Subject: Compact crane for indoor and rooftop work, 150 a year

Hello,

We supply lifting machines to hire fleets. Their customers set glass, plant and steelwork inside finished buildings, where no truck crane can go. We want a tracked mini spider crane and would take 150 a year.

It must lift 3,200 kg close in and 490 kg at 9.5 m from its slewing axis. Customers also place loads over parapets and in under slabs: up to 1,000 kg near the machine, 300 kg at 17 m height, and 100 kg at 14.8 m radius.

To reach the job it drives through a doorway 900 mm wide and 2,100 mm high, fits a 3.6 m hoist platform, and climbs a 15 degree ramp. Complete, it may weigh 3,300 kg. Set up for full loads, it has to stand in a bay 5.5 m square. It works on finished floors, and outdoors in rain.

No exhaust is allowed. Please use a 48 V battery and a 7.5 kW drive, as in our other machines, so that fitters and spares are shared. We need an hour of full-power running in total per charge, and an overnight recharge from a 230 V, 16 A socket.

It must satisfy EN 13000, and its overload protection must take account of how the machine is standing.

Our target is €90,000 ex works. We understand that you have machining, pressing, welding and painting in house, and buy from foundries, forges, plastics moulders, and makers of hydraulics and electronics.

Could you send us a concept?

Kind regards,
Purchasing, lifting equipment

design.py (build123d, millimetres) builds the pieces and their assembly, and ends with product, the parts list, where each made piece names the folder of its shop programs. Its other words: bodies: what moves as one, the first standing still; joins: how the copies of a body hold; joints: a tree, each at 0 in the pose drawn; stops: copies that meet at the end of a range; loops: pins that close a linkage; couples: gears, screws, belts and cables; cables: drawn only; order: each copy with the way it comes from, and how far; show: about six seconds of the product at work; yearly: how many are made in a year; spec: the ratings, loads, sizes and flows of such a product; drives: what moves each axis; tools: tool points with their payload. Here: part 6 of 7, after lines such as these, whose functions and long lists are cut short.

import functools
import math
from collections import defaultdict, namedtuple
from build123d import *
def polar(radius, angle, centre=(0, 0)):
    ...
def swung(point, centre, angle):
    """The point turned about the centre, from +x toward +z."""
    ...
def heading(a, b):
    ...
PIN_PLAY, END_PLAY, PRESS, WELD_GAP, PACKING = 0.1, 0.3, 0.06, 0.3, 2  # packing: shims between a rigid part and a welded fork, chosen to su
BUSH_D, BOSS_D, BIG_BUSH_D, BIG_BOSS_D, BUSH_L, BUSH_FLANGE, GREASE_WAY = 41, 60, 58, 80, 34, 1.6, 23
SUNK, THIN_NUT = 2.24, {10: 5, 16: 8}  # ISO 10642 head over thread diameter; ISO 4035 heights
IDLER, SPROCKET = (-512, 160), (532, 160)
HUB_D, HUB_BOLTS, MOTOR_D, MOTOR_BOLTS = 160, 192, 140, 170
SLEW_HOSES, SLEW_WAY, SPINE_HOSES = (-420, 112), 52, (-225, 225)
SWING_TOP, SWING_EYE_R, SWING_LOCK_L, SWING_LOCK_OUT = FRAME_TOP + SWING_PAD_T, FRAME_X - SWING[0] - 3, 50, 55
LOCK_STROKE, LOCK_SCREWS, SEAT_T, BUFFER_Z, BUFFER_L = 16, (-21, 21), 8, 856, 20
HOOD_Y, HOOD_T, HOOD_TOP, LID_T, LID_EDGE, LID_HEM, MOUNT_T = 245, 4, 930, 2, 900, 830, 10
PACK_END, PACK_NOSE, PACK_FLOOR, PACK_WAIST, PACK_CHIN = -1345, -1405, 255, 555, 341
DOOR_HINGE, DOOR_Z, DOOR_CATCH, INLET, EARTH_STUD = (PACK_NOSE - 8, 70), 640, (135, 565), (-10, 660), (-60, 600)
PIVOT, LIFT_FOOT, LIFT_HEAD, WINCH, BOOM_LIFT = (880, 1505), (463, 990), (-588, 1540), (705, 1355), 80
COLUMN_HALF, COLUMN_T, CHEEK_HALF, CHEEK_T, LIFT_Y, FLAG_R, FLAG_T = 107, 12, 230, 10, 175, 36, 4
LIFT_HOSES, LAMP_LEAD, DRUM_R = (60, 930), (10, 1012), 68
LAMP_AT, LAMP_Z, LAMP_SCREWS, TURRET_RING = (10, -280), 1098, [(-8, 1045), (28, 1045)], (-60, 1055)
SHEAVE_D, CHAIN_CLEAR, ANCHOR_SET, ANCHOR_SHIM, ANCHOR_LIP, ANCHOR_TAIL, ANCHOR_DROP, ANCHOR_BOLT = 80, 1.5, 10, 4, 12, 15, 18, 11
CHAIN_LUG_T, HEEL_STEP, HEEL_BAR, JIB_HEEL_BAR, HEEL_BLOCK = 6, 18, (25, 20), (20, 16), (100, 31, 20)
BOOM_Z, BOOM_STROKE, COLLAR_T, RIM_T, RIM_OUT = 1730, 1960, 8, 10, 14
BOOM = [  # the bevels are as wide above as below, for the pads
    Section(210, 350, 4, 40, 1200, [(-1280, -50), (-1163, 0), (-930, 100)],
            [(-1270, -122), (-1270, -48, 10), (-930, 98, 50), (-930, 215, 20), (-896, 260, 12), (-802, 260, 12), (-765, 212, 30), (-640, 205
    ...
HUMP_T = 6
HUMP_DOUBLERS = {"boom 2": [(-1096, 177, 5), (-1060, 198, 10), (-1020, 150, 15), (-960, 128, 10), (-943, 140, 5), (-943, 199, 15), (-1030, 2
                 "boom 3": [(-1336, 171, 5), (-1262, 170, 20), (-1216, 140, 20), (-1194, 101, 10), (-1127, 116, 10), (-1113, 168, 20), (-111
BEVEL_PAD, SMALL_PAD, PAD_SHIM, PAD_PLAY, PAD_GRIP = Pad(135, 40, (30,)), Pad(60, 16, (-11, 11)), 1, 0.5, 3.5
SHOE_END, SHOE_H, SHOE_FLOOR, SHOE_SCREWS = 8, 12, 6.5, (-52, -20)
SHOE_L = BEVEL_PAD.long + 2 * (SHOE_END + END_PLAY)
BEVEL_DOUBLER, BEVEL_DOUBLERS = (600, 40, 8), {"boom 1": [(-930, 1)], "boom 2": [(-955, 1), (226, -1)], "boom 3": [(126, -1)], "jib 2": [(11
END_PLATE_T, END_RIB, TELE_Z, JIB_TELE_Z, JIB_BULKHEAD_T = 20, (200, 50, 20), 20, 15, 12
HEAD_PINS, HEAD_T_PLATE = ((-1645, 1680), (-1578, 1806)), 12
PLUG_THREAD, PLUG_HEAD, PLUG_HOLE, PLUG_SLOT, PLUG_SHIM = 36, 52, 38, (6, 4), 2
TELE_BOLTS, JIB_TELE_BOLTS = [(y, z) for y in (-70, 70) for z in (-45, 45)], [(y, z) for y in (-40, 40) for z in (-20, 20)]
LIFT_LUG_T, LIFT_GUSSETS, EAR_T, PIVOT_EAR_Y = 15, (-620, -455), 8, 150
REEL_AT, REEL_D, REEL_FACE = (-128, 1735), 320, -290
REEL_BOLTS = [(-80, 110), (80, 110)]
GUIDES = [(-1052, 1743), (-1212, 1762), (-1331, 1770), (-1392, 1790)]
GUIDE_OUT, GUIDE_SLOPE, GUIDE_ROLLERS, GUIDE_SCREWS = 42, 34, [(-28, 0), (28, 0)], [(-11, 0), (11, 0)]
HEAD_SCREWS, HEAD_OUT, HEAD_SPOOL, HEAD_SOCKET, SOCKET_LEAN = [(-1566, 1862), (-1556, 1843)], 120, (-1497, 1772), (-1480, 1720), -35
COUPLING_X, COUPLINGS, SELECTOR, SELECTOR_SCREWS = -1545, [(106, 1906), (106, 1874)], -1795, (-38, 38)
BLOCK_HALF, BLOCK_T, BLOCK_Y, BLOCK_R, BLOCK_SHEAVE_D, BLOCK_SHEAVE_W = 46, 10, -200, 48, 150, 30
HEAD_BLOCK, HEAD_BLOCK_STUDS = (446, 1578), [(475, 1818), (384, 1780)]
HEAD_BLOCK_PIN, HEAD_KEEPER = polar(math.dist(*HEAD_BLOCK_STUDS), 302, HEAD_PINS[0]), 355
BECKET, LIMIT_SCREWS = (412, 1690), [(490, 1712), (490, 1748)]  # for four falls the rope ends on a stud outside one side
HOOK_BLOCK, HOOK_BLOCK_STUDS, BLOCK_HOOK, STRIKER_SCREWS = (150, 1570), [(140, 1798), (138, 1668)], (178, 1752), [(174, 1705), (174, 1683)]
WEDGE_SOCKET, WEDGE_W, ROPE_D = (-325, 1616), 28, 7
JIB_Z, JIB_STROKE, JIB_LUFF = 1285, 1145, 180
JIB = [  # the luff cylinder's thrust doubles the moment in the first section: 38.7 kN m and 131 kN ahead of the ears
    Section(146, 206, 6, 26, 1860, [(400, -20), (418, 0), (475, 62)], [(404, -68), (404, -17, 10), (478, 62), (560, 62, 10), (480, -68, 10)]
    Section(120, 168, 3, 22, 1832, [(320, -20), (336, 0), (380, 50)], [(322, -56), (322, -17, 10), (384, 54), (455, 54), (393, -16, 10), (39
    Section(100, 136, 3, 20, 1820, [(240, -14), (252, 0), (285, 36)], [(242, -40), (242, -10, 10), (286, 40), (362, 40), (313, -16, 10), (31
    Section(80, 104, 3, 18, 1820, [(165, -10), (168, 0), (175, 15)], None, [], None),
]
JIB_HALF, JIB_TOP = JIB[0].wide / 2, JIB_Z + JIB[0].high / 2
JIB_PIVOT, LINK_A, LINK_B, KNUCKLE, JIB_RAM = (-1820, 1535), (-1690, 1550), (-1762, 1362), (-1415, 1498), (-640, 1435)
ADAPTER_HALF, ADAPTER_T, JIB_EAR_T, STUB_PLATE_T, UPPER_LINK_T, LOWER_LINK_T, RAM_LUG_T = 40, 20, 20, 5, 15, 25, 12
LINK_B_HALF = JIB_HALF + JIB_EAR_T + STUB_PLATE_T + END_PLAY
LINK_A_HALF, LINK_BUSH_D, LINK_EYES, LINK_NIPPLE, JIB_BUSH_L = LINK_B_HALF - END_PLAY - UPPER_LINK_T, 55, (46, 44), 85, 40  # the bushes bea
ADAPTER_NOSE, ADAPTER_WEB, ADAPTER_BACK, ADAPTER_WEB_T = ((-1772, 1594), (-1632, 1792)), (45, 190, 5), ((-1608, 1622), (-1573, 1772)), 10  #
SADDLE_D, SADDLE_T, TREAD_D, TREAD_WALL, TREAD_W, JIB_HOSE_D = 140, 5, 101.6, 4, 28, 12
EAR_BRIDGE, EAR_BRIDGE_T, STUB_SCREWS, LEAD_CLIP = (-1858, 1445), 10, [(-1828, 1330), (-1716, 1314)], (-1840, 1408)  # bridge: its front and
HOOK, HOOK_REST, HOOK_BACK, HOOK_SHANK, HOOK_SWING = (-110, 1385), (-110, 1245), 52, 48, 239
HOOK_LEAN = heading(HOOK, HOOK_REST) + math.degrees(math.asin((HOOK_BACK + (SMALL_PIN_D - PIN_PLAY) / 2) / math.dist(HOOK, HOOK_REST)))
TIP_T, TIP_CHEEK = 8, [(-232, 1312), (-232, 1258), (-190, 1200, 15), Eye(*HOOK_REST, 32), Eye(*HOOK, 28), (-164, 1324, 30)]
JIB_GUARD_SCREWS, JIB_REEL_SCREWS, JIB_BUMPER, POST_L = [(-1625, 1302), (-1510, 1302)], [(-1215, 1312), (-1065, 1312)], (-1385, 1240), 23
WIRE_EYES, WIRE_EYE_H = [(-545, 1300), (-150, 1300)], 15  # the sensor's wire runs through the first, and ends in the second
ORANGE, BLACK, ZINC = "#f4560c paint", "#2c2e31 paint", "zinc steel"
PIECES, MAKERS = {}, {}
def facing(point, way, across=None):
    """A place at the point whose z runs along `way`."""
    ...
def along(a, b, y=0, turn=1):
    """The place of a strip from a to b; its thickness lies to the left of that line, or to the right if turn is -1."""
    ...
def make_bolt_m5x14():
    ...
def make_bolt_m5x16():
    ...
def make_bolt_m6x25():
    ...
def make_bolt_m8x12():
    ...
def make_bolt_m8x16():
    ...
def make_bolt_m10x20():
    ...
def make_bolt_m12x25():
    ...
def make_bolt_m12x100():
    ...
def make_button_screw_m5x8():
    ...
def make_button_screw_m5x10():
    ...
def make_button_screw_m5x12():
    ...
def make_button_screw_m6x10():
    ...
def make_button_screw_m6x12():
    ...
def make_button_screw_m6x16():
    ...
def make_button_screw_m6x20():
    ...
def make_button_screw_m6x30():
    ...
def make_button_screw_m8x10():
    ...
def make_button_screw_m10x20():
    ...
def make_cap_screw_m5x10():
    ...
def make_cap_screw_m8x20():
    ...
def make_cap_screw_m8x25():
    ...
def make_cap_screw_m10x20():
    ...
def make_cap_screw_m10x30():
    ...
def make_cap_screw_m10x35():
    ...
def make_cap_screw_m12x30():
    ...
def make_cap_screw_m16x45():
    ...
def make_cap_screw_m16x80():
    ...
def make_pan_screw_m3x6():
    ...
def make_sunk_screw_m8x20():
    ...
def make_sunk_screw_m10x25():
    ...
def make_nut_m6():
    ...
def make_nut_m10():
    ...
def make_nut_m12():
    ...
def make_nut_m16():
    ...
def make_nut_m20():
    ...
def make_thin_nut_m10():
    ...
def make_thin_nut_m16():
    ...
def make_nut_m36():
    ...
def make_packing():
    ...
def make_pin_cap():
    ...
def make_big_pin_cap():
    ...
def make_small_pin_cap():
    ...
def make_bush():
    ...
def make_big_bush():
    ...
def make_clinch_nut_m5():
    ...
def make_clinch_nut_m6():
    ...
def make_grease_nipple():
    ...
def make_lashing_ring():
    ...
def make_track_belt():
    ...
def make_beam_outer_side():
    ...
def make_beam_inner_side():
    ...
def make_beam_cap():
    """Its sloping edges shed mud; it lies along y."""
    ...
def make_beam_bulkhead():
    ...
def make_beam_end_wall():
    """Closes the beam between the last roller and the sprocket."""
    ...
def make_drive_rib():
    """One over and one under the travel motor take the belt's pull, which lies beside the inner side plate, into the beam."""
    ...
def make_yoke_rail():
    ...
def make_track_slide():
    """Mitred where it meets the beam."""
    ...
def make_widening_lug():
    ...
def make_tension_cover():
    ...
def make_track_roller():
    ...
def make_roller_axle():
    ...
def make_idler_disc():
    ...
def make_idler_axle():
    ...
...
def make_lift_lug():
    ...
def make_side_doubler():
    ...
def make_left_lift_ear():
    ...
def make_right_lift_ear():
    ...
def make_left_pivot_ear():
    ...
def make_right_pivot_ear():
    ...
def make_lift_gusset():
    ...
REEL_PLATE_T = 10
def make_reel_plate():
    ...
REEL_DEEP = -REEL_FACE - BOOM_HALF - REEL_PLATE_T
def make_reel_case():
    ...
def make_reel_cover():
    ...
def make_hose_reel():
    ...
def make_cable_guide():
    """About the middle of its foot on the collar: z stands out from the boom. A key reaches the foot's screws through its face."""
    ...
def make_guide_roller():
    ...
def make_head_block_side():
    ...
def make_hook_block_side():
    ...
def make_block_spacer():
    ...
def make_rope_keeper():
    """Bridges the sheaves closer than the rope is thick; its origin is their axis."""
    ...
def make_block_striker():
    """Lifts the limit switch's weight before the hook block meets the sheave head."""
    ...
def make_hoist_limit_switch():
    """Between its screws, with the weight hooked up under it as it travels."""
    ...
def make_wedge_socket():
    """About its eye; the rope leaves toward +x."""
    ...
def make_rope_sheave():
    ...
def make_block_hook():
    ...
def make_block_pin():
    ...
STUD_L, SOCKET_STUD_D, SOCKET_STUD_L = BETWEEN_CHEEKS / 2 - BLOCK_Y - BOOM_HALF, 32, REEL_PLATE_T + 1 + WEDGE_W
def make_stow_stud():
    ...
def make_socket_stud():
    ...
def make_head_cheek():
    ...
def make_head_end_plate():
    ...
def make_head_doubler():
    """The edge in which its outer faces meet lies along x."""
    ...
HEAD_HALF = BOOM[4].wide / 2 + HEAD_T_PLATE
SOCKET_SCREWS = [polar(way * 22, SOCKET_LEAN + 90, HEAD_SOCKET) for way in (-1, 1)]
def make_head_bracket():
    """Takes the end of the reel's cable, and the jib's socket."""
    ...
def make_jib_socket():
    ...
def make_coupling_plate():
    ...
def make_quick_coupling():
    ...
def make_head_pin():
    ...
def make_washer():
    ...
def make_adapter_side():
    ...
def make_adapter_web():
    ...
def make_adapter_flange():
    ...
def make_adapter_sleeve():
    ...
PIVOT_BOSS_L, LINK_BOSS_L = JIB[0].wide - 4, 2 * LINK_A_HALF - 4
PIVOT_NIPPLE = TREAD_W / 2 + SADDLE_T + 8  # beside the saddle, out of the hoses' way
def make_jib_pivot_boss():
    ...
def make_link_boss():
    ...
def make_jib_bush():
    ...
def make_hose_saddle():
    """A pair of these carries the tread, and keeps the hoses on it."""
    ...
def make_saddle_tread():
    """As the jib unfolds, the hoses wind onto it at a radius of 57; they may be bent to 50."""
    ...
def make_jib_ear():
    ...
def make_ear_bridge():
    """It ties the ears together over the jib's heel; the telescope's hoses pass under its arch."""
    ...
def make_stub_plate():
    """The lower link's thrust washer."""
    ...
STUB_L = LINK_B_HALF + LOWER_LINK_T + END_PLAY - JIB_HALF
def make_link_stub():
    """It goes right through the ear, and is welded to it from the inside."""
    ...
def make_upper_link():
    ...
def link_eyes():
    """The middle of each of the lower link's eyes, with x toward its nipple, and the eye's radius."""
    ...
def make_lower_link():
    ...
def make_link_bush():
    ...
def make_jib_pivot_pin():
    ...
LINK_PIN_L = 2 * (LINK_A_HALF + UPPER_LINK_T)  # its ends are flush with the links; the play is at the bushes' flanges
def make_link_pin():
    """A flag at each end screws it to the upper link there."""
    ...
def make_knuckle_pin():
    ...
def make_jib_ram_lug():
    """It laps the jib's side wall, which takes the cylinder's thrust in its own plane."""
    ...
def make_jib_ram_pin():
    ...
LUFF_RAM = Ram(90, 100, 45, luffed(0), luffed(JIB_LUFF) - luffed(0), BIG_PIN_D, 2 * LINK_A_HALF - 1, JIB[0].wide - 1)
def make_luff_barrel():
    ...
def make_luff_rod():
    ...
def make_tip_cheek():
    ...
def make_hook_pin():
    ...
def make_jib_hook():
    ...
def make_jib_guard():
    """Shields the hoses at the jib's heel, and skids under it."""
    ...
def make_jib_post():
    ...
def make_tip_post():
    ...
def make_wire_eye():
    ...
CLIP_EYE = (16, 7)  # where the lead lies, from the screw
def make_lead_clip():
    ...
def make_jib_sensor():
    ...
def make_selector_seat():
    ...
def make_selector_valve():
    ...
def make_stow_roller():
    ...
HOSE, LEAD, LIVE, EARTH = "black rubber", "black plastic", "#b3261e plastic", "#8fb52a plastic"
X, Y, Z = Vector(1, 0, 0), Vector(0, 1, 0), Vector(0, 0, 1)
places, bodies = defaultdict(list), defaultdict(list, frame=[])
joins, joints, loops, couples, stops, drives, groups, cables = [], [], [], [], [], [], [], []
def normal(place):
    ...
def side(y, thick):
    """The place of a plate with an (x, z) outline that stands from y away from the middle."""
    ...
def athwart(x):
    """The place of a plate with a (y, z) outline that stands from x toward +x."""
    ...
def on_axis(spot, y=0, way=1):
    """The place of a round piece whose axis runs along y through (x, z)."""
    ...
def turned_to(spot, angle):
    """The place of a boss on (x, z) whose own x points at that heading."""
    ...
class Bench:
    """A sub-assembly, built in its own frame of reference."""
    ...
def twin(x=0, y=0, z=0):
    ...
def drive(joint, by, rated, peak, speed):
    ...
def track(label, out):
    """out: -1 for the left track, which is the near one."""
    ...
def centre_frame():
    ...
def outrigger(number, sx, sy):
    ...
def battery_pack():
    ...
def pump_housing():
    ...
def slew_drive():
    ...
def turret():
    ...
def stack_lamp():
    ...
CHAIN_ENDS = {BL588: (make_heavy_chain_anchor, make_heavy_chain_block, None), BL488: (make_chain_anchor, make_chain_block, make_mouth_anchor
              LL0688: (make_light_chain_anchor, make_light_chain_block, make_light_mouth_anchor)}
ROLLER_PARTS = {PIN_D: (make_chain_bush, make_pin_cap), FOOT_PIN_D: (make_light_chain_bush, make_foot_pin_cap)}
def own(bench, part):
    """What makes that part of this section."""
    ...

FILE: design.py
def welded_section(name, s, frame):
    bench, outer, inner = Bench(name, name, frame), neighbour(s, -1), neighbour(s, 1)
    pair = lambda part, y, thick, way, weld: [bench.put(own(bench, part), side(sign * y, thick), way or Y * sign, 100, weld=weld(k)) for k, sign in enumerate((-1, 1))]

    def double_bevels(up, shell_):
        for x in [x for x, level in BEVEL_DOUBLERS.get(name, ()) if level == up]:
            for way in (-1, 1):
                place = bevel(s, x, way, up, 0) if up > 0 else bevel(s, x, way, up, s.wall) * Rot(180, 0, 0)
                bench.put(make_bevel_doubler if s in BOOM else make_jib_bevel_doubler, place, normal(place), 20, weld=[shell_])

    def double_head(half, up, shell_):
        (dy, dz), y = polar(1, 22.5), s.wide / 2 - s.wall
        corners = [facing((s.mouth[1 + up][0], way * y, up * (s.high / 2 - s.bevel - s.wall * dz / dy)), (0, -way * dy, -up * dz), X) for way in (-1, 1)]
        bench.head_doublers[up] = [half.put(make_head_doubler, place, normal(place), 20, weld=[shell_]) for place in corners]

    low = bench.low = bench.put(own(bench, "lower shell"))
    double_bevels(-1, low)
    if s is BOOM[-1]:  # its doublers go into the open halves
        roof, bench.head_doublers = Bench(name + " roof", name, frame), {}
        top = bench.top = roof.put(own(bench, "upper shell"))
        double_head(bench, -1, low)
        double_head(roof, 1, top)
        bench.take(roof, Z, 300)
        joins.append([top, low, "weld"])
    else:
        top = bench.top = bench.put(own(bench, "upper shell"), Location(), Z, 300, weld=[low])  # two seams the full length
    double_bevels(1, top)
    bench.shoes = heel_places(s, s.rear - SHOE_L / 2, 1, BEVEL_PAD) if outer and s in BOOM else []
    for place in bench.shoes:
        bench.put(make_heel_shoe, place, normal(place), 20, weld=[top])
    if inner:
        cheeks = bench.collars = pair("collar", s.wide / 2, COLLAR_T, None, lambda k: [low, top])
        if name in HUMP_DOUBLERS:
            pair("hump doubler", s.wide / 2 + COLLAR_T, HUMP_T, None, lambda k: [cheeks[k]])
        if s in BOOM or inner.stage:
            bench.put(own(bench, "rim"), athwart(s.mouth[0][0]), -X, 50, weld=[low] if s in BOOM else [low, *cheeks])
        if s in JIB:
            cheeks = pair("roof lug", lug_half(s), CHAIN_LUG_T, Z, lambda k: [top])
        if inner.stage:
            bench.put(own(bench, "anchor bar"), on_axis(bar_centre(s)), Z, 100, weld=cheeks)
    ties = []
    if outer and not outer.stage:
        bench.bulkhead = bench.put(make_boom_bulkhead if s in BOOM else make_jib_bulkhead, athwart(s.rear - bulkhead_size(s)[1]), X, 50, weld=[low, top])
        ties = [bench.bulkhead]
    lugs = pair("heel lug", lug_half(s), CHAIN_LUG_T, X, lambda k: [low, *ties]) if s.stage else []
    if outer and outer.stage:
        stage, (x, z) = outer.stage, pulled_at(s)
        if s.stage:
            seat = bench.put(own(bench, "heel bar"), on_axis((x - heel_bar_size(s)[0] / 2, z)), X, 100, weld=lugs)
        else:
            seat = bench.put(make_heel_block, Pos(x, 0, floor_of(s)) * Rot(90, 0, 0), X, 200, weld=[low])
        for y in stage.pull_ys:
            bench.put(CHAIN_ENDS[stage.pull][1], facing((x, y, z), X, Z), X, 100, weld=[seat])
        for y in stage.push_ys:
            bench.put(CHAIN_ENDS[stage.push][1], facing((s.rear - 10, y, s.high / 2 + block_high(stage.push) / 2), -X, Z), Z, 30, weld=[top])
    return bench


def fit_shoe_pad(bench, place):
    way, spots = normal(place), [place * Pos(x, 0, SHOE_FLOOR + PAD_SHIM + PAD_GRIP) for x in BEVEL_PAD.holes]
    bench.put(make_shoe_shim, place * Pos(0, 0, SHOE_FLOOR), way, 20)
    bench.put(make_bevel_pad, place * Pos(0, 0, SHOE_FLOOR + PAD_SHIM), way, 20)
    bench.screws(make_button_screw_m5x10, [spot.position for spot in spots], way, 20)


def fit_pads(bench, s, pads, nested=False):
    """Each is screwed on through the shell; nested: it is pushed in at the mouth, beside the next section."""
    make = make_jib_pad if s in JIB else make_thick_floor_pad if s is BOOM[2] else make_floor_pad
    for place in pads:
        way = normal(place)
        bare = s in JIB and way == -Z  # on a jib's floor the pad fills the gap without a shim
        for piece, lift in [(make, 0)] if bare else [(make_pad_shim, 0), (make, PAD_SHIM)]:
            bench.put(piece, place * Pos(0, 0, lift), [(-X, SMALL_PAD.long + 5), (-way, 60)] if nested else way, 20)
        from_heel = s in (BOOM[-1], JIB[1]) and not nested  # the screws come in along the section, in the jib through the bulkhead's bore
        to_bore = [(Z, 45)] if s in JIB and way.Z < 0 else []
        bench.screws(make_bolt_m5x16 if s is JIB[0] else make_bolt_m5x14, [(place * Pos(x, 0, -s.wall)).position for x in SMALL_PAD.holes], -way, 15,
                     path=[(-way, 70), *to_bore, (X, 600)] if from_heel else None, clocked=X)


def fit_roller(bench, roller, pin, d, spot, room, grip, way):
    bush, cap = ROLLER_PARTS[d]
    bushed = Bench(f"{bench.name} {'roof' if way.Z > 0 else 'heel'} roller", bench.body, bench.frame)
    bushed.bushes(bush, bushed.put(own(bench, roller), on_axis(spot)), (spot[0], 0, spot[1]), Y, 2 * (room - END_PLAY))
    bench.take(bushed, way, 150)
    bench.cross_pin(own(bench, pin), spot, grip, 1, cap)


def fit_out(bench, s):
    """What a section is given before it is nested."""
    inner = neighbour(s, 1)
    if s.stage:
        parts = ("heel roller", "heel pin") if s in BOOM else ("chain roller", "roller pin")
        fit_roller(bench, *parts, s.stage.pull.pin, heel_centre(s), lug_half(s), lug_half(s) + CHAIN_LUG_T, -Z)
    for y in inner.stage.push_ys if inner and inner.stage else ():
        (front, deep, _), z, d = inner.stage.bar, bar_centre(s)[1], anchor_thread(inner.stage.push)
        anchor = Bench(f"{bench.name} anchor {y:g}", bench.body, bench.frame)
        anchor.put(CHAIN_ENDS[inner.stage.push][0], facing((front - THIN_NUT[d] - ANCHOR_SET, y, z), -X, Z))
        anchor.screws(MAKERS[f"Thin nut M{d}"], [(front - THIN_NUT[d], y, z)], X, deep + 30)
        bench.take(anchor, [(-X, deep + 20), (Z, 100)])
        bench.screws(MAKERS[f"Nut M{d}"], [(front + deep, y, z)], X, 20)  # it tensions the chain, and the thin nut locks it
    for place in bench.shoes:
        fit_shoe_pad(bench, place)
    for k, place in enumerate(mouth_shoes(s), 1):
        holder = Bench(f"{bench.name} shoe {k}", bench.body, bench.frame)
        holder.put(make_mouth_shoe, place)
        fit_shoe_pad(holder, place)
        bench.take(holder, -X, SHOE_L + 20)
        bench.screws(make_button_screw_m8x10, [(place * Pos(x, 0, -s.wall)).position for x in SHOE_SCREWS], -normal(place), 20)
    fit_pads(bench, s, heel_pads(s, -1) + heel_pads(s, 1))


def reeve(trio, chain, start, centre, radius, end):
    outer, middle, inner = trio
    x, y, z = centre
    on, off = math.copysign(1, x - start[0]), math.copysign(1, start[2] - z)
    through = [(outer, start, X * on), (middle, (x, y, z + off * radius), X * on), (middle, (x + on * radius, y, z), Z * -off), (middle, (x, y, z - off * radius), X * -on), (inner, end, X * -on)]
    cables.append({"d": math.floor(chain.high) - 1, "finish": "blackened steel", "through": [[bench.body, outer.point(*p), outer.way(way)] for bench, p, way in through]})


def chains(benches, sections):
    for k, s in enumerate(sections[1:-1], 1):
        trio, outer, inner, (push, push_ys, _, bar, pull, pull_ys) = benches[k - 1:k + 2], sections[k - 1], sections[k + 1], s.stage
        for y in push_ys:
            (x, z), start = sheave_centre(s), bar[0] - THIN_NUT[anchor_thread(push)] - ANCHOR_SET - push.block
            reeve(trio, push, (start, y, z + sheave_r(s)), (x, y, z), sheave_r(s), (inner.rear - 10 - push.block, y, (inner.high + block_high(push)) / 2))
        for y in pull_ys:
            (x, z), start = heel_centre(s), outer.mouth[0][0] + ANCHOR_TAIL + pull.block
            reeve(trio, pull, (start, y, floor_of(outer) + block_high(pull) / 2), (x, y, z), heel_r(s), (floor_end(s), y, z + heel_r(s)))


def close_mouths(base, benches, sections):
    """From the outermost mouth to the innermost, once all sections are nested."""
    for bench, s in zip(benches, sections[:-1]):
        bench.steps = base.steps
        fit_pads(bench, s, mouth_pads(s, -1) + mouth_pads(s, 1), nested=True)
        for y in mouth_anchors(s):
            chain, lip, floor = neighbour(s, 1).stage.pull, s.mouth[0][0], floor_of(s)
            _, end_block, make_hook = CHAIN_ENDS[chain]
            anchor = Bench(f"{bench.name} mouth anchor {y:g}", bench.body, bench.frame)
            hook = anchor.put(make_hook, facing((lip, y, floor), -Z, Y))
            anchor.put(end_block, facing((lip + ANCHOR_TAIL, y, floor + block_high(chain) / 2), X, Z), X, 20, weld=[hook])
            bench.put(make_anchor_shim, athwart(lip - ANCHOR_SHIM) * Pos(y, floor), -Z, 40)
            bench.take(anchor, [(-X, ANCHOR_TAIL + chain.block + ANCHOR_SHIM + 1), (-Z, 200)])
            bench.screws(make_bolt_m6x25, [(lip - ANCHOR_SHIM - ANCHOR_LIP, y, floor - ANCHOR_BOLT)], -X, 28)
        for way in (-1, 1):
            for make, off in ((make_plug_shim, 0), (make_long_guide_plug if s is JIB[0] else make_guide_plug, PLUG_SHIM)):
                bench.screws(make, [(x, way * (s.wide / 2 + COLLAR_T + off), z) for x, z in s.plugs], Y * way)


def nest(base, benches, sections, z, cylinder, bolts, screw, nut, stroke, force, **more):
    """Fits the sections out and nests them, from the smallest outward, with the cylinder at that z in the second."""
    name, place = "telescope" if sections is BOOM else "jib telescope", athwart(sections[1].rear) * Pos(0, z)
    for bench, s in zip(benches, sections):
        fit_out(bench, s)
    for k in range(len(sections) - 1, 0, -1):
        outer, s = benches[k - 1], sections[k - 1]
        if k == 1:
            ram = benches[1].unit([(cylinder[0], place, None), (cylinder[1], place, outer.body)], X, stroke + 240)
            benches[1].screws(screw, [(sections[1].rear + 14, y, z + up) for y, up in bolts], X, 100)
        outer.take(benches[k], -X, s.rear - s.mouth[0][0] + 400)
        if s.stage:
            room, grip = (s.wide / 2, roller_grip(s)) if s in BOOM else (lug_half(s), lug_half(s) + CHAIN_LUG_T)
            fit_roller(outer, "chain roller", "roller pin", s.stage.push.pin, sheave_centre(s), room, grip, Z)
    benches[0].screws(nut, [(sections[0].rear + END_PLATE_T, 0, z)], X)
    close_mouths(base, benches, sections)
    chains(benches, sections)
    telescope(name, benches, stroke, ram, force, 40, **more)
    stops.append({"joint": f"{name} stage 2", "at": 0, "between": [benches[2].top, benches[1].bulkhead]})


def telescope(name, benches, stroke, cylinder, force, speed, **more):
    for k, (outer, inner) in enumerate(zip(benches, benches[1:]), 1):
        joint = name if k == 1 else f"{name} stage {k}"
        outer.joint(joint, "slide", outer.body, inner.body, (0, 0, 0), -X, (0, stroke), **(more if k == 1 else {}))
        if k > 1:
            couples.append({"follows": joint, "drive": before, "ratio": 1, "cable": True})
        before = joint
    drive(name, cylinder, *force, speed)


def stowed_block(base, name, make_side, axle_at, studs, keeper, fit, becket=None):
    """Three sheaves, for four or six falls. keeper: its heading from their axis; fit: adds what only this block has."""
    bench, outside = Bench(name, base.body, Pos(0, BLOCK_Y, 0)), BLOCK_HALF + BLOCK_T
    first = bench.put(make_side, side(BLOCK_HALF, BLOCK_T))
    spacers = [bench.put(make_block_spacer, on_axis(spot), -Y, 150, weld=[first]) for spot in studs]
    second = bench.put(make_side, side(-BLOCK_HALF, BLOCK_T), -Y, 100, weld=spacers)
    outward = along(axle_at, polar(1, keeper + 90, axle_at))
    bench.put(make_rope_keeper, outward * athwart(0), -normal(outward), 50, weld=[first, second])
    if becket:
        bench.put(make_socket_stud, on_axis(becket, BLOCK_HALF), Y, 50, weld=[first])
    for k in (-1, 0, 1):
        bench.put(make_rope_sheave, on_axis(axle_at, k * (BLOCK_SHEAVE_W + 0.5)), -Z if becket else X, 200)
    bench.cross_pin(make_block_pin, axle_at, outside, 1, make_small_pin_cap)
    fit(bench, outside)
    base.take(bench, -Y, 200)
    for x, z in studs:
        base.cap(make_small_pin_cap, (x, -BOOM_HALF - STUD_L, z), -Y)


def becket_and_switch(bench, outside):
    bench.cap(make_small_pin_cap, (BECKET[0], BLOCK_HALF + SOCKET_STUD_L, BECKET[1]), Y)
    (x, low), (_, high) = LIMIT_SCREWS
    bench.put(make_hoist_limit_switch, facing((x, outside, (low + high) / 2), Y, -X), Y, 50)
    bench.screws(make_button_screw_m6x12, [(x, outside + 4, z) for x, z in LIMIT_SCREWS], Y)


def hook_and_striker(bench, outside):
    bench.put(make_block_hook, turned_to(BLOCK_HOOK, -5), X, 200)
    bench.cross_pin(make_block_pin, BLOCK_HOOK, outside, 1, make_small_pin_cap)
    bench.put(make_block_striker, Location(), -Y, 40)
    bench.screws(make_button_screw_m6x12, [(x, -outside - 3, z) for x, z in STRIKER_SCREWS], -Y)


def boom():
    frame = Pos(0, 0, BOOM_Z)
    benches = [welded_section(f"boom {k}", s, frame) for k, s in enumerate(BOOM, 1)]
    base, head = Bench("boom 1", "boom 1"), Bench("boom 5", "boom 5")
    base.steps, head.steps, low, top = benches[0].steps, benches[4].steps, benches[0].low, benches[0].top

    benches[0].put(make_mouth_doubler, Location(), -Z, 50, weld=[low])
    end = benches[0].put(make_boom_end_plate, athwart(BOOM[0].rear), X, 50, weld=[low, top])
    for z in (TELE_Z - END_RIB[1], TELE_Z + END_RIB[1]):
        benches[0].put(make_end_plate_rib, facing((BOOM[0].rear + END_PLATE_T, 0, z), Z, -Y), X, 60, weld=[end])
    saddles = [base.put(make_pivot_saddle, side(way * 44, 12), -Z, 100, weld=[low]) for way in (-1, 1)]
    base.put(make_pivot_boss, on_axis(PIVOT), Y, 250, weld=saddles)
    for way, lift, pivot in ((-1, make_left_lift_ear, make_left_pivot_ear), (1, make_right_lift_ear, make_right_pivot_ear)):
        lug = base.put(make_lift_lug, side(way * BOOM_HALF, LIFT_LUG_T), Y * way, 50, weld=[low, top, benches[0].collars[way > 0]])
        gussets = [base.put(make_lift_gusset, facing((x - 4 * way, 0, 0), X * way, Y * way), Y * way, 150, weld=[lug]) for x in LIFT_GUSSETS]
        base.put(lift, Location(), Y * way, 150, weld=[lug, *gussets])
        base.put(make_side_doubler, side(way * BOOM_HALF, 4), Z, 100, weld=[top])
        base.put(pivot, Location(), Y * way, 100, weld=[top])
        base.put(make_reel_plate, side(way * BOOM_HALF, REEL_PLATE_T) * Pos(*REEL_AT), Y * way, 50, weld=[low, top])
    for spot in (*HEAD_BLOCK_STUDS, *HOOK_BLOCK_STUDS):
        base.put(make_stow_stud, on_axis(spot, -BOOM_HALF, -1), -Y, 50, weld=[top if spot[1] > BOOM_Z else low])
    base.put(make_socket_stud, on_axis(WEDGE_SOCKET, -BOOM_HALF, -1), -Y, 50, weld=[low])
    last, plates = benches[4], []
    for up, shell_ in ((-1, last.low), (1, last.top)):
        x, z = BOOM[4].mouth[1 + up]
        plates.append(last.put(make_head_end_plate, facing((x, 0, z), -X, Z * up), -X, 50, weld=[shell_, *last.head_doublers[up]]))
    cheeks = [head.put(make_head_cheek, side(way * BOOM[4].wide / 2, HEAD_T_PLATE), Y * way, 50, weld=[last.low, last.top, *plates]) for way in (-1, 1)]
    head.put(make_coupling_plate, athwart(COUPLING_X), Y, 60, weld=cheeks[1:])
    # Pads and chains are greased through the open mouths. Chain rollers and rope sheaves turn on their pins, but are listed with their section
    nest(base, benches, BOOM, TELE_Z, (make_tele_barrel, make_tele_rod), TELE_BOLTS, make_cap_screw_m12x30, make_nut_m36, BOOM_STROKE, (157000, 181000))
    line = ["boom 1", (REEL_AT[0] - 175, -BOOM_HALF - REEL_PLATE_T - 101, REEL_AT[1] + REEL_D / 2 - 60)]
    for bench, s, (x, z) in reversed([*zip(benches, BOOM, GUIDES)]):  # the front guide first, while there is room for its nuts
        face = -s.wide / 2 - COLLAR_T
        guide = Bench("guide", bench.body, facing((x, face, z), -Y, X) * Rot(0, 0, GUIDE_SLOPE))
        guide.steps = base.steps
        guide.put(make_cable_guide, Location(), Z, 80)
        guide.screws(make_button_screw_m6x10, [(*spot, 3) for spot in GUIDE_SCREWS], Z, 80)
        guide.unit([(make_guide_roller, Pos(*spot, GUIDE_OUT), None) for spot in GUIDE_ROLLERS], Z, 40)
        guide.screws(make_button_screw_m6x30, [(*spot, GUIDE_OUT + 21 + END_PLAY) for spot in GUIDE_ROLLERS], Z)
        guide.screws(make_nut_m6, [(*spot, GUIDE_OUT - 3) for spot in GUIDE_ROLLERS], -Z, path=[(-Z, 8), (-Y, 60)])  # lock the screws, so that the rollers stay free
        line[2:2] = [bench.body, (x + 12, face - GUIDE_OUT - 10.5, z), (x - 12, face - GUIDE_OUT - 10.5, z)]
    head.steps = base.steps
    holder = Bench("head bracket", "boom 5")
    holder.clinch(make_clinch_nut_m5, holder.put(make_head_bracket), [(x, 3 - HEAD_OUT, z) for x, z in SOCKET_SCREWS], Y)
    holder.put(make_guide_roller, on_axis(HEAD_SPOOL, -HEAD_OUT, -1), -Y, 40)
    holder.screws(make_button_screw_m6x30, [(HEAD_SPOOL[0], -HEAD_OUT - 21 - END_PLAY, HEAD_SPOOL[1])], -Y)
    holder.screws(make_nut_m6, [(HEAD_SPOOL[0], 3 - HEAD_OUT, HEAD_SPOOL[1])], Y, 10)
    holder.put(make_jib_socket, side(-HEAD_OUT, 0) * Pos(*HEAD_SOCKET) * Rot(0, 0, SOCKET_LEAN), -Y, 60)
    holder.screws(make_cap_screw_m5x10, [(x, -HEAD_OUT - 4, z) for x, z in SOCKET_SCREWS], -Y, 50)
    head.take(holder, -Y, 100)
    head.screws(make_button_screw_m6x12, [(x, -HEAD_HALF - 3, z) for x, z in HEAD_SCREWS], -Y, 80)
    head.screws(make_quick_coupling, [(COUPLING_X, y, z) for y, z in COUPLINGS], -X, 60)
    head.screws(make_nut_m16, [(COUPLING_X + 8, y, z) for y, z in COUPLINGS], X, 50)
    spool = -HEAD_OUT - 10.5
    head.lay(6, LEAD, *line, "boom 5", (-1470, spool, 1788), (-1545, spool - 5, 1790), (-1545, spool - 15, 1745), (-1510, spool - 15, 1741), (-1492, spool - 15, 1728))

    crane.take(base, Z, 600)
    base.steps = crane.steps
    base.put(make_pivot_pin, on_axis(PIVOT, PIVOT_EAR_Y, -1), Y, 2 * PIVOT_EAR_Y + 10)
    base.cap(make_big_pin_cap, (PIVOT[0], -PIVOT_EAR_Y - END_PLAY, PIVOT[1]), -Y)
    base.screws(make_bolt_m12x100, [(PIVOT[0] - BIG_BOSS_D / 2, 0, PIVOT[1])], -X, 105)
    base.screws(make_nut_m12, [(PIVOT[0] + BIG_BOSS_D / 2, 0, PIVOT[1])], X, 25)
    base.hinge("boom lift", "turret", "boom 1", PIVOT, Y, (0, BOOM_LIFT))
    outside = CHEEK_HALF + CHEEK_T
    for label, way in (("left", -1), ("right", 1)):
        ram = base.cylinder(f"{label} lift cylinder", (make_lift_barrel, make_lift_rod), LIFT_FOOT, LIFT_HEAD, "turret", "boom 1", LIFT_RAM.stroke, way * LIFT_Y, [(X, 220), (Y * way, 400)])
        for spot, owner, turn in ((LIFT_FOOT, "turret", 90), (LIFT_HEAD, "boom 1", 0)):
            base.put(make_lift_pin, on_axis(spot, way * outside, way), Y * way, 150, owner)
            base.put(make_pin_flag, side(way * outside, FLAG_T) * Pos(*spot) * Rot(0, 0, turn), Y * way, 30, owner)
            base.screws(make_bolt_m8x12, [(x, way * (outside + FLAG_T), z) for x, z in (spot, swung(flag_screw(spot), spot, turn))], Y * way, body=owner)
    drive("boom lift", ram, 100000, 115000, 3)
    base.put(make_wedge_socket, side(WEDGE_W - BOOM_HALF - SOCKET_STUD_L, WEDGE_W) * Pos(*WEDGE_SOCKET), -Y, 60)
    base.cap(make_small_pin_cap, (WEDGE_SOCKET[0], -BOOM_HALF - SOCKET_STUD_L, WEDGE_SOCKET[1]), -Y)
    place = side(-BOOM_HALF - REEL_PLATE_T, 0) * Pos(*REEL_AT)
    base.unit([(make_reel_case, place, None), (make_reel_cover, place * Pos(0, 0, REEL_DEEP), None)], -Y, 100)
    base.screws(make_bolt_m8x12, [(REEL_AT[0] + x, -BOOM_HALF - REEL_PLATE_T - 4, REEL_AT[1] + z) for x, z in REEL_BOLTS], -Y, 20)
    base.put(make_hose_reel, facing((REEL_AT[0], BOOM_HALF + REEL_PLATE_T, REEL_AT[1]), Y, -X), Y, 100)
    base.screws(make_bolt_m8x12, [(REEL_AT[0] + x, BOOM_HALF + REEL_PLATE_T + 4, REEL_AT[1] + z) for x, z in REEL_BOLTS], Y, 20)
    # As it travels, the rope is not reeved: both blocks and its wedge socket hang on studs.
    stowed_block(base, "sheave head", make_head_block_side, HEAD_BLOCK, HEAD_BLOCK_STUDS, HEAD_KEEPER, becket_and_switch, BECKET)
    stowed_block(base, "hook block", make_hook_block_side, HOOK_BLOCK, HOOK_BLOCK_STUDS, 270, hook_and_striker)
    y, top = WEDGE_W / 2 - BOOM_HALF - SOCKET_STUD_L, WINCH[1] + DRUM_R + 32 + ROPE_D / 2
    base.lay(ROPE_D, ZINC, "turret", (WINCH[0], -50, top), (WINCH[0] - 40, -50, top), "boom 1", (380, -70, 1500), (60, -112, 1560), (-90, y, WEDGE_SOCKET[1]), (WEDGE_SOCKET[0] + 125, y, WEDGE_SOCKET[1]))


CLIP = side(-JIB_HALF - JIB_EAR_T - POST_L, 0) * Pos(*LEAD_CLIP) * Rot(0, 0, -28)

def jib():
    frame = Pos(0, 0, JIB_Z) * Rot(0, 180, 0)  # it hangs upside down while it is folded
    benches = [welded_section(f"jib {k}", s, frame) for k, s in enumerate(JIB, 1)]
    base, tip, half, tip_half = Bench("jib 1", "jib 1"), Bench("jib 4", "jib 4"), JIB_HALF, JIB[3].wide / 2 + TIP_T
    base.steps, tip.steps, shells = benches[0].steps, benches[3].steps, [benches[0].low, benches[0].top]
    benches[0].put(make_jib_end_plate, athwart(JIB[0].rear), X, 50, weld=shells)
    ears, cheeks = [], []
    for label, way in (("left", -1), ("right", 1)):
        ear_ = Bench(f"{label} jib ear", "jib 1")
        ears.append(ear_.put(make_jib_ear, side(way * half, JIB_EAR_T)))
        ear_.put(make_link_stub, on_axis(LINK_B, way * half, way), Y * way, 60, weld=ears[-1:])
        base.take(ear_, Y * way, 50)
        joins.extend([ears[-1], shell_, "weld"] for shell_ in shells)
        base.put(make_jib_ram_lug, side(way * half, RAM_LUG_T), Y * way, 50, weld=shells[:1])
        cheeks.append(tip.put(make_tip_cheek, side(way * JIB[3].wide / 2, TIP_T), Y * way, 50, weld=[benches[3].low, benches[3].top]))
    base.put(make_ear_bridge, athwart(EAR_BRIDGE[0]) * Pos(0, JIB_TOP), -X, 100, weld=[*ears, shells[0]])
    base.put(make_selector_seat, Pos(SELECTOR, 0, JIB_TOP), Z, 50, weld=shells[:1])
    for spot in (*JIB_GUARD_SCREWS, *JIB_REEL_SCREWS, JIB_BUMPER, WIRE_EYES[0]):
        base.put(make_jib_post, on_axis(spot, -half, -1), -Y, 50, weld=[shells[spot[1] < JIB_Z]])
    base.put(make_jib_post, on_axis(LEAD_CLIP, -half - JIB_EAR_T, -1), -Y, 50, weld=ears[:1])
    tip.put(make_tip_post, on_axis(WIRE_EYES[1], -tip_half, -1), -Y, 50, weld=cheeks[:1])
    rest = tip.cross_pin(make_hook_pin, HOOK_REST, tip_half, 1, make_small_pin_cap)
    hook = tip.put(make_jib_hook, turned_to(HOOK, HOOK_LEAN), X, 200, "jib hook")
    tip.cross_pin(make_hook_pin, HOOK, tip_half, 1, make_small_pin_cap)
    unfolded = {"boom lift": 60, "jib luff": JIB_LUFF}
    nest(base, benches, JIB, JIB_TELE_Z, (make_jib_tele_barrel, make_jib_tele_rod), JIB_TELE_BOLTS, make_cap_screw_m8x25, make_nut_m20, JIB_STROKE, (39000, 45000),
         after=unfolded)  # 1000 kg on the steep jib asks 30 kN
    tip.hinge("jib hook", "jib 4", "jib hook", HOOK, -Y, (0, HOOK_SWING), after=unfolded, holds_by="load")
    stops.append({"joint": "jib hook", "at": 0, "between": [hook, rest]})

    posts = -half - POST_L
    base.put(make_jib_guard, Location(), -Y, 200)
    base.screws(make_button_screw_m6x12, [(x, posts - 3, z) for x, z in JIB_GUARD_SCREWS], -Y)
    sensor = sum(x for x, _ in JIB_REEL_SCREWS) / 2
    base.put(make_jib_sensor, facing((sensor, posts, JIB_REEL_SCREWS[0][1]), -Y, X), -Y, 60)
    base.screws(make_button_screw_m6x12, [(x, posts - 4, z) for x, z in JIB_REEL_SCREWS], -Y)
    for owner, (x, z) in zip(("jib 1", "jib 4"), WIRE_EYES):
        base.screws(make_wire_eye, [(x, posts, z)], -Y, body=owner, clocked=X)
    guide, anchor = ((x, posts - WIRE_EYE_H, z) for x, z in WIRE_EYES)
    base.lay(1.5, ZINC, (sensor + 62, *guide[1:]), guide, "jib 4", anchor)  # the sensor's wire
    base.put(make_lead_clip, CLIP, -Y, 30)
    base.screws(make_button_screw_m6x12, [(CLIP * Pos(0, 0, 2)).position], -Y)
    base.put(make_selector_valve, Pos(SELECTOR, 0, JIB_TOP + SEAT_T), Z, 60)
    base.screws(make_button_screw_m6x12, [(SELECTOR + x, 0, JIB_TOP + SEAT_T + 5) for x in SELECTOR_SCREWS], Z)
    base.screws(make_stow_roller, [(JIB_BUMPER[0], posts, JIB_BUMPER[1])], -Y)

    adapter = Bench("jib adapter", "boom 5")
    first, bosses = adapter.put(make_adapter_side, side(ADAPTER_HALF, ADAPTER_T)), (turned_to(JIB_PIVOT, 180), turned_to(LINK_A, -60))
    saddle = Bench("hose saddle", "boom 5")
    hub = saddle.put(make_jib_pivot_boss, bosses[0])
    far = saddle.put(make_hose_saddle, on_axis(JIB_PIVOT, TREAD_W / 2), Y, 100, weld=[hub])
    tread = saddle.put(make_saddle_tread, on_axis(JIB_PIVOT), -Y, 100, weld=[far])
    saddle.put(make_hose_saddle, on_axis(JIB_PIVOT, -TREAD_W / 2, -1), -Y, 100, weld=[hub, tread])
    adapter.take(saddle, -Y, 200)
    joins.append([hub, first, "weld"])
    tubes = [hub, *[adapter.put(make, place, -Y, 200, weld=[first]) for make, place in ((make_link_boss, bosses[1]), *[(make_adapter_sleeve, on_axis(spot)) for spot in HEAD_PINS])]]
    webs = [adapter.put(make_adapter_web, along(*ADAPTER_NOSE, turn=-1) * Pos(ADAPTER_WEB[0], 0, ADAPTER_WEB[2]), -Y, 150, weld=[first]),
            adapter.put(make_adapter_flange, along(*ADAPTER_BACK), -Y, 150, weld=[first])]
    adapter.put(make_adapter_side, side(-ADAPTER_HALF, ADAPTER_T), -Y, 100, weld=[*tubes, *webs])
    for boss, (x, z), length in zip(tubes, (JIB_PIVOT, LINK_A), (PIVOT_BOSS_L, LINK_BOSS_L)):
        adapter.bushes(make_jib_bush, boss, (x, 0, z), Y, length)
    for place, beside in zip(bosses, (PIVOT_NIPPLE, 0)):
        adapter.nipple(place * Pos(0, 0, beside), BOSS_D)
    base.take(adapter, Z, 300)
    base.cross_pin(make_jib_pivot_pin, JIB_PIVOT, half + JIB_EAR_T, 1)
    link_at = lambda start, y, thick: side(y, thick) * Pos(*start) * Rot(0, 0, heading(start, KNUCKLE))
    for way in (-1, 1):
        base.put(make_upper_link, link_at(LINK_A, way * LINK_A_HALF, UPPER_LINK_T), Y * way, 50, "upper links")
    outside = LINK_A_HALF + UPPER_LINK_T
    base.put(make_link_pin, on_axis(LINK_A, outside), Y, LINK_PIN_L + 10, "upper links")
    for way in (-1, 1):
        base.put(make_pin_flag, link_at(LINK_A, way * outside, FLAG_T) * Rot(0, 0, 90), Y * way, 30, "upper links")
        base.screws(make_bolt_m8x12, [(x, way * (outside + FLAG_T), z) for x, z in (LINK_A, polar(-FLAG_R, heading(LINK_A, KNUCKLE), LINK_A))], Y * way, body="upper links")
    ram = base.cylinder("luff cylinder", (make_luff_barrel, make_luff_rod), KNUCKLE, JIB_RAM, "upper links", "jib 1", LUFF_RAM.stroke)
    base.cross_pin(make_jib_ram_pin, JIB_RAM, half + RAM_LUG_T, 1, make_big_pin_cap)
    for label, way in (("left", -1), ("right", 1)):
        name, face = f"{label} lower link", half + JIB_EAR_T
        base.put(make_stub_plate, side(way * face, STUB_PLATE_T), Y * way, 60)
        base.screws(make_button_screw_m10x20, [(x, way * (face + STUB_PLATE_T), z) for x, z in STUB_SCREWS], Y * way)
        lower, place = Bench(name, name), link_at(LINK_B, way * LINK_B_HALF, LOWER_LINK_T)
        plate = lower.put(make_lower_link, place)
        for middle, r in link_eyes():
            lower.put(make_link_bush, place * middle, Y * way, 30, press=plate)
            lower.nipple(place * middle, 2 * r)
        base.take(lower, Y * way, 60)
        base.cap(make_big_pin_cap, (LINK_B[0], way * (half + STUB_L), LINK_B[1]), Y * way)
        base.hinge(name, "jib 1", name, LINK_B)
        loops.append({"between": [name, "upper links"], "at": [KNUCKLE[0], way * LINK_B_HALF, KNUCKLE[1]], "axis": [0, 1, 0]})
    base.cross_pin(make_knuckle_pin, KNUCKLE, LINK_B_HALF + LOWER_LINK_T, 1, make_big_pin_cap, "upper links")
    base.hinge("jib luff", "boom 5", "jib 1", JIB_PIVOT, Y, (0, JIB_LUFF), after={"boom lift": 60})  # it works in the last 80 degrees; the rest folds it away
    base.hinge("upper links", "boom 5", "upper links", LINK_A)
    drive("jib luff", ram, 16700, 19200, 5)  # with the jib in line, where 1000 kg, level and drawn in, asks 18.1 kN m

    crane.take(base, -X, 2000)
    for (x, z), lever in zip(HEAD_PINS, (55, 180)):
        crane.put(make_head_pin, facing((x, -HEAD_HALF, z), -Y, (polar(1, lever)[0], 0, polar(1, lever)[1])), -Y, 200, "boom 5")
        crane.put(make_washer, on_axis((x, z), HEAD_HALF), Y, 40, "boom 5")
        crane.screws(make_nut_m16, [(x, HEAD_HALF + 3, z)], Y, body="boom 5")


TO_LUFF_CYLINDER = ["jib 1", (SELECTOR + 30, 0, JIB_TOP + 22), (-1725, 0, JIB_TOP + 22), "left lower link", (-1600, -52, 1408), (-1500, -52, 1408), "luff cylinder barrel", (-1310, -70, 1412),
                    (-1255, -62, 1415), (-1255, -22, 1415)]  # beside the lower link, so that the way is as long in any place


def wiring():
    lay = functools.partial(crane.lay, widest=5)
    lay(12, LIVE, (-705, -60, 659), (-574, -60, 659), (-574, -30, 830), (-660, -20, 830), (-660, -20, 777))  # battery to fuse
    lay(12, LIVE, (-720, -20, 777), (-720, -20, 875), (-708, 120, 875), (-708, 120, 824))  # fuse to contactor
    lay(12, LIVE, (-672, 120, 824), (-672, 120, 870), (-585, 90, 870), (-585, 70, 583), (540, 70, 583), (700, 0, 690), (700, -190, 690), (765, -190, 690))  # contactor to inverter
    lay(12, LEAD, (-705, 60, 659), (-640, 66, 659), (-630, 70, 568), (600, 70, 568), (720, 2, 760), (1105, 2, 760), (1130, 60, 760), (1185, 60, 760))  # battery to isolator
    lay(12, LEAD, (1195, 60, 749), (1195, 60, 700), (1100, -190, 700), (1015, -190, 700))  # isolator to inverter
    lay(10, LEAD, (863, -166, 700), (863, -100, 700), (863, -100, 589), beside=[(x, 0, 0) for x in (-32, 0, 32)])  # motor phases
    lay(5, LEAD, (799, -166, 660), (799, -112, 660), (790, -112, 554))  # motor encoder and thermistor
    lay(10, LEAD, (-1355, -10, 660), (-1271, -10, 660), (-1271, -156, 660))  # inlet to charger, with earth
    lay(4, EARTH, (-1355, -25, 660), (-1335, -25, 660), (-1335, -60, 630), (PACK_NOSE + HOOD_T + 1.5, EARTH_STUD[0], EARTH_STUD[1] + 22))  # inlet to the housing's own stud
    lay(10, LEAD, (-1185, -195, 600), (-1110, -195, 600), beside=twin(z=10))  # charger to battery
    lay(6, LIVE, (-720, -25, 770), (-720, -90, 758))  # fuse to converter
    lay(6, LEAD, (1195, 60, 771), (1195, 60, 810), (1120, 2, 790), (700, 2, 790), (590, 82, 575), (-560, 82, 575), (-595, -130, 620), (-595, -130, 755), (-640, -130, 755))  # converter's return
    lay(6, LEAD, (-740, -110, 755), (-790, -110, 755), (-790, 10, 760), (-909, 10, 752), (-909, 48, 746))  # 24 V to the relay board
    lay(7, LEAD, (-970, 48, 746), (-970, 20, 752), (-1030, 20, 756), (-1030, -5, 756))  # relay board to controller
    lay(6, LEAD, (-925, -110, 760), (-965, -110, 760))  # radio receiver to controller
    lay(5, LEAD, (-900, -70, 755), (-900, -25, 755), (-930, 5, 752), (-930, 48, 746))  # its stop relay to the relay board
    lay(5, LEAD, (-920, 122, 746), (-920, 165, 750), (-780, 165, 760), (-780, 120, 765), (-725, 120, 765))  # contactor coil
    lay(6, LEAD, (-950, 122, 746), (-950, 182, 750), (-598, 182, 750), (-598, 150, 640), (-560, 82, 562), (590, 82, 562), (700, -8, 775), (1100, -8, 775), (1140, -60, 760), (1185, -60, 760))  # stop button
    lay(6, LEAD, (-980, 122, 746), (-980, 196, 750), (-588, 196, 750), (-588, 160, 630), (-560, 82, 549), (590, 82, 549), (700, 2, 600), (1060, 2, 600), (1152, -95, 560), (1152, -95, 496))  # dump valve
    lay(8, LEAD, (-1070, -5, 756), (-1070, 35, 760), (-1000, 20, 815), (-590, 30, 815), (-590, 30, 545), (-400, 30, 545), (-250, -190, 525), (-170, -255, 500), (-40, -258, 480), (-40, -258, 512))  # CAN and 24 V to the near bank
    lay(8, LEAD, (40, -258, 512), (40, -258, 480), (170, -255, 500), (256, -185, 525), (256, 185, 525), (170, 255, 500), (40, 258, 480), (40, 258, 512))  # on to the far bank
    lay(8, LEAD, (-40, 258, 512), (-40, 258, 480), (-170, 255, 500), (-256, 185, 525), (-290, 20, 560), (-60, 0, 560))  # on to the slip ring
    lay(6, LEAD, (-1050, -5, 756), (-1050, 25, 760), (-990, 10, 805), (-600, 45, 805), (-600, 45, 600), (-560, 70, 540), (600, 70, 540), (690, -150, 640), (720, -205, 660), (765, -205, 660))  # CAN to the inverter
    lay(8, LEAD, "turret", (0, 0, 910), (0, 0, 975), (-250, 25, 975), (-306, 25, 965))  # slip ring to the crane's bank
    lay(5, LEAD, "turret", (-275, 62, 929), (-275, 62, 992), (200, 90, 1018), (480, 98, 1218), (575, 98, 1262), (626, 98, 1308))  # the winch's limit switch
    lay(5, LEAD, "turret", (*LAMP_AT, LAMP_Z - 22), (*LAMP_AT, LAMP_LEAD[1]), (LAMP_AT[0], -190, LAMP_LEAD[1]), (60, -160, 955), (60, -75, 955), (-306, -75, 960))  # stack lamp
    lay(10, LEAD, "turret", (-275, -20, 929), (-275, -20, 985), (200, -25, 1010), (490, -25, 1230), (700, -25, 1190), (705, -160, 1190), (650, -160, 1432), (785, -165, 1490), (812, -165, 1587), "boom 1",
        (735, -165, 1723), (775, -150, 1845), (973, -135, 1805), (1160, -114, 1790), (1125, -114, 1878), (40, -114, 1878), (22, -135, 1640), (15, -328, 1635), (-98, -328, 1735), widest=12)  # to the reel
    lay(5, LEAD, "boom 1", (513, -123, 1758), (513, -123, 1852), (450, -114, 1862), (60, -114, 1862), (10, -130, 1850), (-22, -170, 1842))  # hoist limit switch; in use it plugs into the head's socket
    plug = polar(95, SOCKET_LEAN, HEAD_SOCKET)
    clip = [(CLIP * Pos(CLIP_EYE[0], off, CLIP_EYE[1])).position for off in (45, 10, -40)]
    lay(9, LEAD, "boom 5", (plug[0], -HEAD_OUT - 25, plug[1]), (-1360, -142, 1636), (-1330, -142, 1544), (-1335, -142, 1440), (-1400, -142, 1350), (-1517, -142, 1315), (-1624, -142, 1386),
        (-1745, -150, 1478), "jib 1", *clip, (-1920, -104, 1280), (-1865, -88, 1225), (-1735, -104, 1245), (-1660, -106, 1325), (-1590, -100, 1358), (-1270, -83, 1356),
        (-1202, -88, 1328), widest=25)  # to the jib's sensor: its slack hangs outside the links
    lay(5, LEAD, "jib 1", (-1170, -83, 1342), (-1170, -79, 1388), (-1400, -58, JIB_TOP + 6), (-1700, -22, JIB_TOP + 19), (SELECTOR + 30, -22, JIB_TOP + 19))  # on to the selector valve
    lay(5, LEAD, *TO_LUFF_CYLINDER, beside=[(0, 0, 8)])  # and to the luff cylinder's transducer


def plumbing():
    lay = crane.lay
    lay(25, HOSE, (810, 59, 840), (810, -40, 840), (1020, -30, 720), (1150, 20, 640), (1140, 25, 454), (1130, -70, 454))  # suction
    lay(16, HOSE, (1120, -112, 496), (1120, -112, 640), (860, -35, 640), (640, -65, 553), (360, -65, 553), (205, -240, 553), (92, -240, 553), widest=8)  # pressure
    lay(16, HOSE, (956, 125, 852), (660, 120, 852), (620, -65, 720), (610, -65, 571), (360, -65, 571), (205, -240, 571), (92, -240, 571), widest=8)  # return
    lay(16, HOSE, (-92, -240, 562), (-205, -240, 562), (-390, -80, 500), (-390, 80, 500), (-205, 240, 562), (-92, 240, 562), beside=twin(z=9), widest=8)  # bank to bank
    lay(16, HOSE, (92, 240, 562), (205, 240, 562), (310, 120, 606), (310, 0, 606), (60, 0, 580), beside=twin(z=9), widest=8)  # to the rotary union
    lay(10, HOSE, (-92, 262, 530), (-185, 262, 530), (-330, 125, 535), (*SLEW_HOSES, 550), (*SLEW_HOSES, 715), (-391, 54, 715), beside=twin(z=6))
    port, bend = (polar(far, 190, SPROCKET) for far in (MOTOR_D / 2, 150))
    for label, way in (("left", -1), ("right", 1)):
        lay(12, HOSE, (92, 262 * way, 535), (195, 262 * way, 535), (350, 115 * way, 535), (375, 115 * way, 300), f"{label} track", (bend[0], 170 * way, bend[1]), (bend[0], 315 * way, bend[1]),
            (port[0], 315 * way, port[1]), beside=twin(z=7))  # travel motor: its ports face forward, as its end comes up to the skid when the track is drawn in
        lay(9, HOSE, (92 * way, 280 * way, 565), (170 * way, 280 * way, 565), (330 * way, 105 * way, 560), (330 * way, 40 * way, 295), (160 * way, 10 * way, 295), (110 * way, 55 * way, 328),
            (53 * way, 55 * way, 331), beside=twin(z=5))  # widening cylinder
        route = ["turret", (-265, 58 * way, 915), (60, 65 * way, 918), (60, 175 * way, 918), (165, 175 * way, 812), (430, 185 * way, 922), (545, 200 * way, 950), (592, 200 * way, 1035),
                 f"{label} lift cylinder barrel", (540, 195 * way, 1108), (400, 180 * way, 1120), (309, 175 * way, 1135)]
        lay(10, HOSE, *route, beside=twin(y=6))
        lay(5, LEAD, *route, beside=[(0, 0, 8)])  # pressure transducer
    lay(16, HOSE, "turret", (-48, 0, 830), (-130, 0, 830), (-170, 0, 915), (-265, 0, 915), beside=twin(y=12))  # union to the crane's bank
    lay(10, HOSE, "turret", (-275, 72, 929), (-275, 72, 975), (200, 80, 1000), (480, 98, 1200), (595, 98, 1245), (640, 98, 1290), beside=twin(x=5.5))  # winch
    # The boom's hoses leave the column under the winch, behind the sweep of the lift cylinders
    round_pivot = lambda way: ["turret", (-275, 48 * way, 929), (-275, 48 * way, 980), (200, 50 * way, 1005), (490, 50 * way, 1225), (655, 50 * way, 1190), (660, 182 * way, 1190),
                               (675, 182 * way, 1412), (812, 182 * way, 1478), (848, 182 * way, 1590), "boom 1", (762, 182 * way, 1723)]
    lay(12, HOSE, *round_pivot(-1), (800, -175, 1815), (973, -160, 1785), (1100, -145, 1750), (1290, -150, 1750), (1290, 0, 1750), (BOOM[0].rear + TELE_STUD, 0, BOOM_Z + TELE_Z), beside=twin(y=7))  # telescope
    lay(12, HOSE, *round_pivot(1), (740, 170, 1800), (560, 135, 1790), (200, 134, 1735), (REEL_AT[0] + 55, 134, REEL_AT[1]), beside=twin(y=7))  # hose reel
    for (y, z), way in zip(COUPLINGS, (1, -1)):
        lay(12, HOSE, "boom 1", (REEL_AT[0], 185 + 7 * way, REEL_AT[1] + REEL_D / 2 - 16), (-900, 150 + 7 * way, z), "boom 5", (-1380, y + 12, z), (COUPLING_X + 45, y, z))
        groove, wound, over = -way * (TREAD_W - JIB_HOSE_D - 2) / 2, JIB_PIVOT[0] + (TREAD_D + JIB_HOSE_D) / 2, 1636 + 7 * way
        lay(JIB_HOSE_D, HOSE, "boom 5", (COUPLING_X - 75, y, z), (-1690, y + 12, z - 4), (-1794 - 4 * way, 190, 1815 + 10 * way), (-1818 - 7 * way, 235, 1700), (wound - 8, 225, over), (wound, 120, over),
            (wound, groove, over), (wound, groove, over - 55), (wound, groove, JIB_PIVOT[1]), "jib 1", (wound, groove, JIB_PIVOT[1] - 10), (SELECTOR, groove, JIB_TOP + 50),
            (SELECTOR, groove, JIB_TOP + 36))  # the loop hangs beside the jib's sweep, comes in behind the ear, and gives the 180 that the saddle winds up
    lay(30, HOSE, "boom 5", (-1805, 213, 1760), (-1816, 233, 1700), (-1790, 228, 1662))  # its spiral wrap
    z = JIB_TOP + 24
    lay(9, HOSE, "jib 1", (SELECTOR - 30, 0, z), (-1912, 0, z), (-1934, 0, JIB_Z - JIB_TELE_Z), (-JIB[0].rear - TELE_STUD, 0, JIB_Z - JIB_TELE_Z), beside=twin(y=5))  # jib telescope
    lay(9, HOSE, *TO_LUFF_CYLINDER, beside=twin(y=5))  # luff cylinder


LEGS = [f"leg {k}" for k in range(1, 5)]
DEPLOYED = {f"{leg} {joint}": value for joint, value in (("swing lock", SWING_LOCK_OUT), ("swing", 45), ("lift", 70)) for leg in LEGS}
crane, stubs = Bench("crane", "frame"), {}
frame_top = centre_frame()
track("left", -1)
track("right", 1)
slew_drive()
battery_pack()
pump_housing()
outrigger(1, -1, -1)
outrigger(2, -1, 1)
turret()
boom()
stack_lamp()
jib()
outrigger(3, 1, -1)
outrigger(4, 1, 1)
wiring()
plumbing()


def copies(make):
    return [place * make() for place in places[make.piece]]


if __name__ == "__main__":
    assembly = Compound(children=[
        *copies(make_bolt_m5x14),  # Bolt M5x14
        *copies(make_bolt_m5x16),  # Bolt M5x16
        *copies(make_bolt_m6x25),  # Bolt M6x25
        *copies(make_bolt_m8x12),  # Bolt M8x12
        *copies(make_bolt_m8x16),  # Bolt M8x16
        *copies(make_bolt_m10x20),  # Bolt M10x20
        *copies(make_bolt_m12x25),  # Bolt M12x25
        *copies(make_bolt_m12x100),  # Bolt M12x100
        *copies(make_button_screw_m5x8),  # Button screw M5x8
        *copies(make_button_screw_m5x10),  # Button screw M5x10
        *copies(make_button_screw_m5x12),  # Button screw M5x12
        *copies(make_button_screw_m6x10),  # Button screw M6x10
        *copies(make_button_screw_m6x12),  # Button screw M6x12
        *copies(make_button_screw_m6x16),  # Button screw M6x16
        *copies(make_button_screw_m6x20),  # Button screw M6x20
        *copies(make_button_screw_m6x30),  # Button screw M6x30
        *copies(make_button_screw_m8x10),  # Button screw M8x10
        *copies(make_button_screw_m10x20),  # Button screw M10x20
        *copies(make_cap_screw_m5x10),  # Cap screw M5x10
        *copies(make_cap_screw_m8x20),  # Cap screw M8x20
        *copies(make_cap_screw_m8x25),  # Cap screw M8x25
        *copies(make_cap_screw_m10x20),  # Cap screw M10x20
        *copies(make_cap_screw_m10x30),  # Cap screw M10x30
        *copies(make_cap_screw_m10x35),  # Cap screw M10x35
        *copies(make_cap_screw_m12x30),  # Cap screw M12x30
        *copies(make_cap_screw_m16x45),  # Cap screw M16x45
        *copies(make_cap_screw_m16x80),  # Cap screw M16x80
        *copies(make_pan_screw_m3x6),  # Pan screw M3x6
        *copies(make_sunk_screw_m8x20),  # Countersunk screw M8x20
        *copies(make_sunk_screw_m10x25),  # Countersunk screw M10x25
        *copies(make_nut_m6),  # Nut M6
        *copies(make_nut_m10),  # Nut M10
        *copies(make_nut_m12),  # Nut M12
        *copies(make_nut_m16),  # Nut M16
        *copies(make_nut_m20),  # Nut M20
        *copies(make_thin_nut_m10),  # Thin nut M10
        *copies(make_thin_nut_m16),  # Thin nut M16
        *copies(make_nut_m36),  # Nut M36
        *copies(make_packing),  # Packing
        *copies(make_pin_cap),  # Pin cap
        *copies(make_big_pin_cap),  # Big pin cap
        *copies(make_small_pin_cap),  # Small pin cap
        *copies(make_bush),  # Bush
        *copies(make_big_bush),  # Big bush
        *copies(make_clinch_nut_m5),  # Clinch nut M5
        *copies(make_clinch_nut_m6),  # Clinch nut M6
        *copies(make_grease_nipple),  # Grease nipple
        *copies(make_lashing_ring),  # Lashing ring
        *copies(make_track_belt),  # Track belt
        *copies(make_beam_outer_side),  # Beam outer side
        *copies(make_beam_inner_side),  # Beam inner side
        *copies(make_beam_cap),  # Beam cap
        *copies(make_beam_bulkhead),  # Beam bulkhead
        *copies(make_beam_end_wall),  # Beam end wall
        *copies(make_drive_rib),  # Drive rib
        *copies(make_yoke_rail),  # Yoke rail
        *copies(make_track_slide),  # Track slide
        *copies(make_widening_lug),  # Widening lug
        *copies(make_tension_cover),  # Tension cover
        *copies(make_track_roller),  # Track roller
        *copies(make_roller_axle),  # Roller axle
        *copies(make_idler_disc),  # Idler disc
        *copies(make_idler_axle),  # Idler axle
        *copies(make_idler_yoke),  # Idler yoke
        *copies(make_track_adjuster),  # Track adjuster
        *copies(make_sprocket),  # Sprocket
        *copies(make_travel_motor),  # Travel motor
        *copies(make_drive_hub),  # Drive hub
        *copies(make_widening_barrel),  # Widening barrel
        *copies(make_widening_rod),  # Widening rod
        *copies(make_widening_pin),  # Widening pin
        *copies(make_frame_top),  # Frame top
        *copies(make_frame_bottom),  # Frame bottom
        *copies(make_hose_guard),  # Hose guard
        *copies(make_swing_ring),  # Swing ring
        *copies(make_swing_pad),  # Swing pad
        *copies(make_frame_spine),  # Frame spine
        *copies(make_frame_end),  # Frame end
        *copies(make_frame_cross_plate),  # Frame cross plate
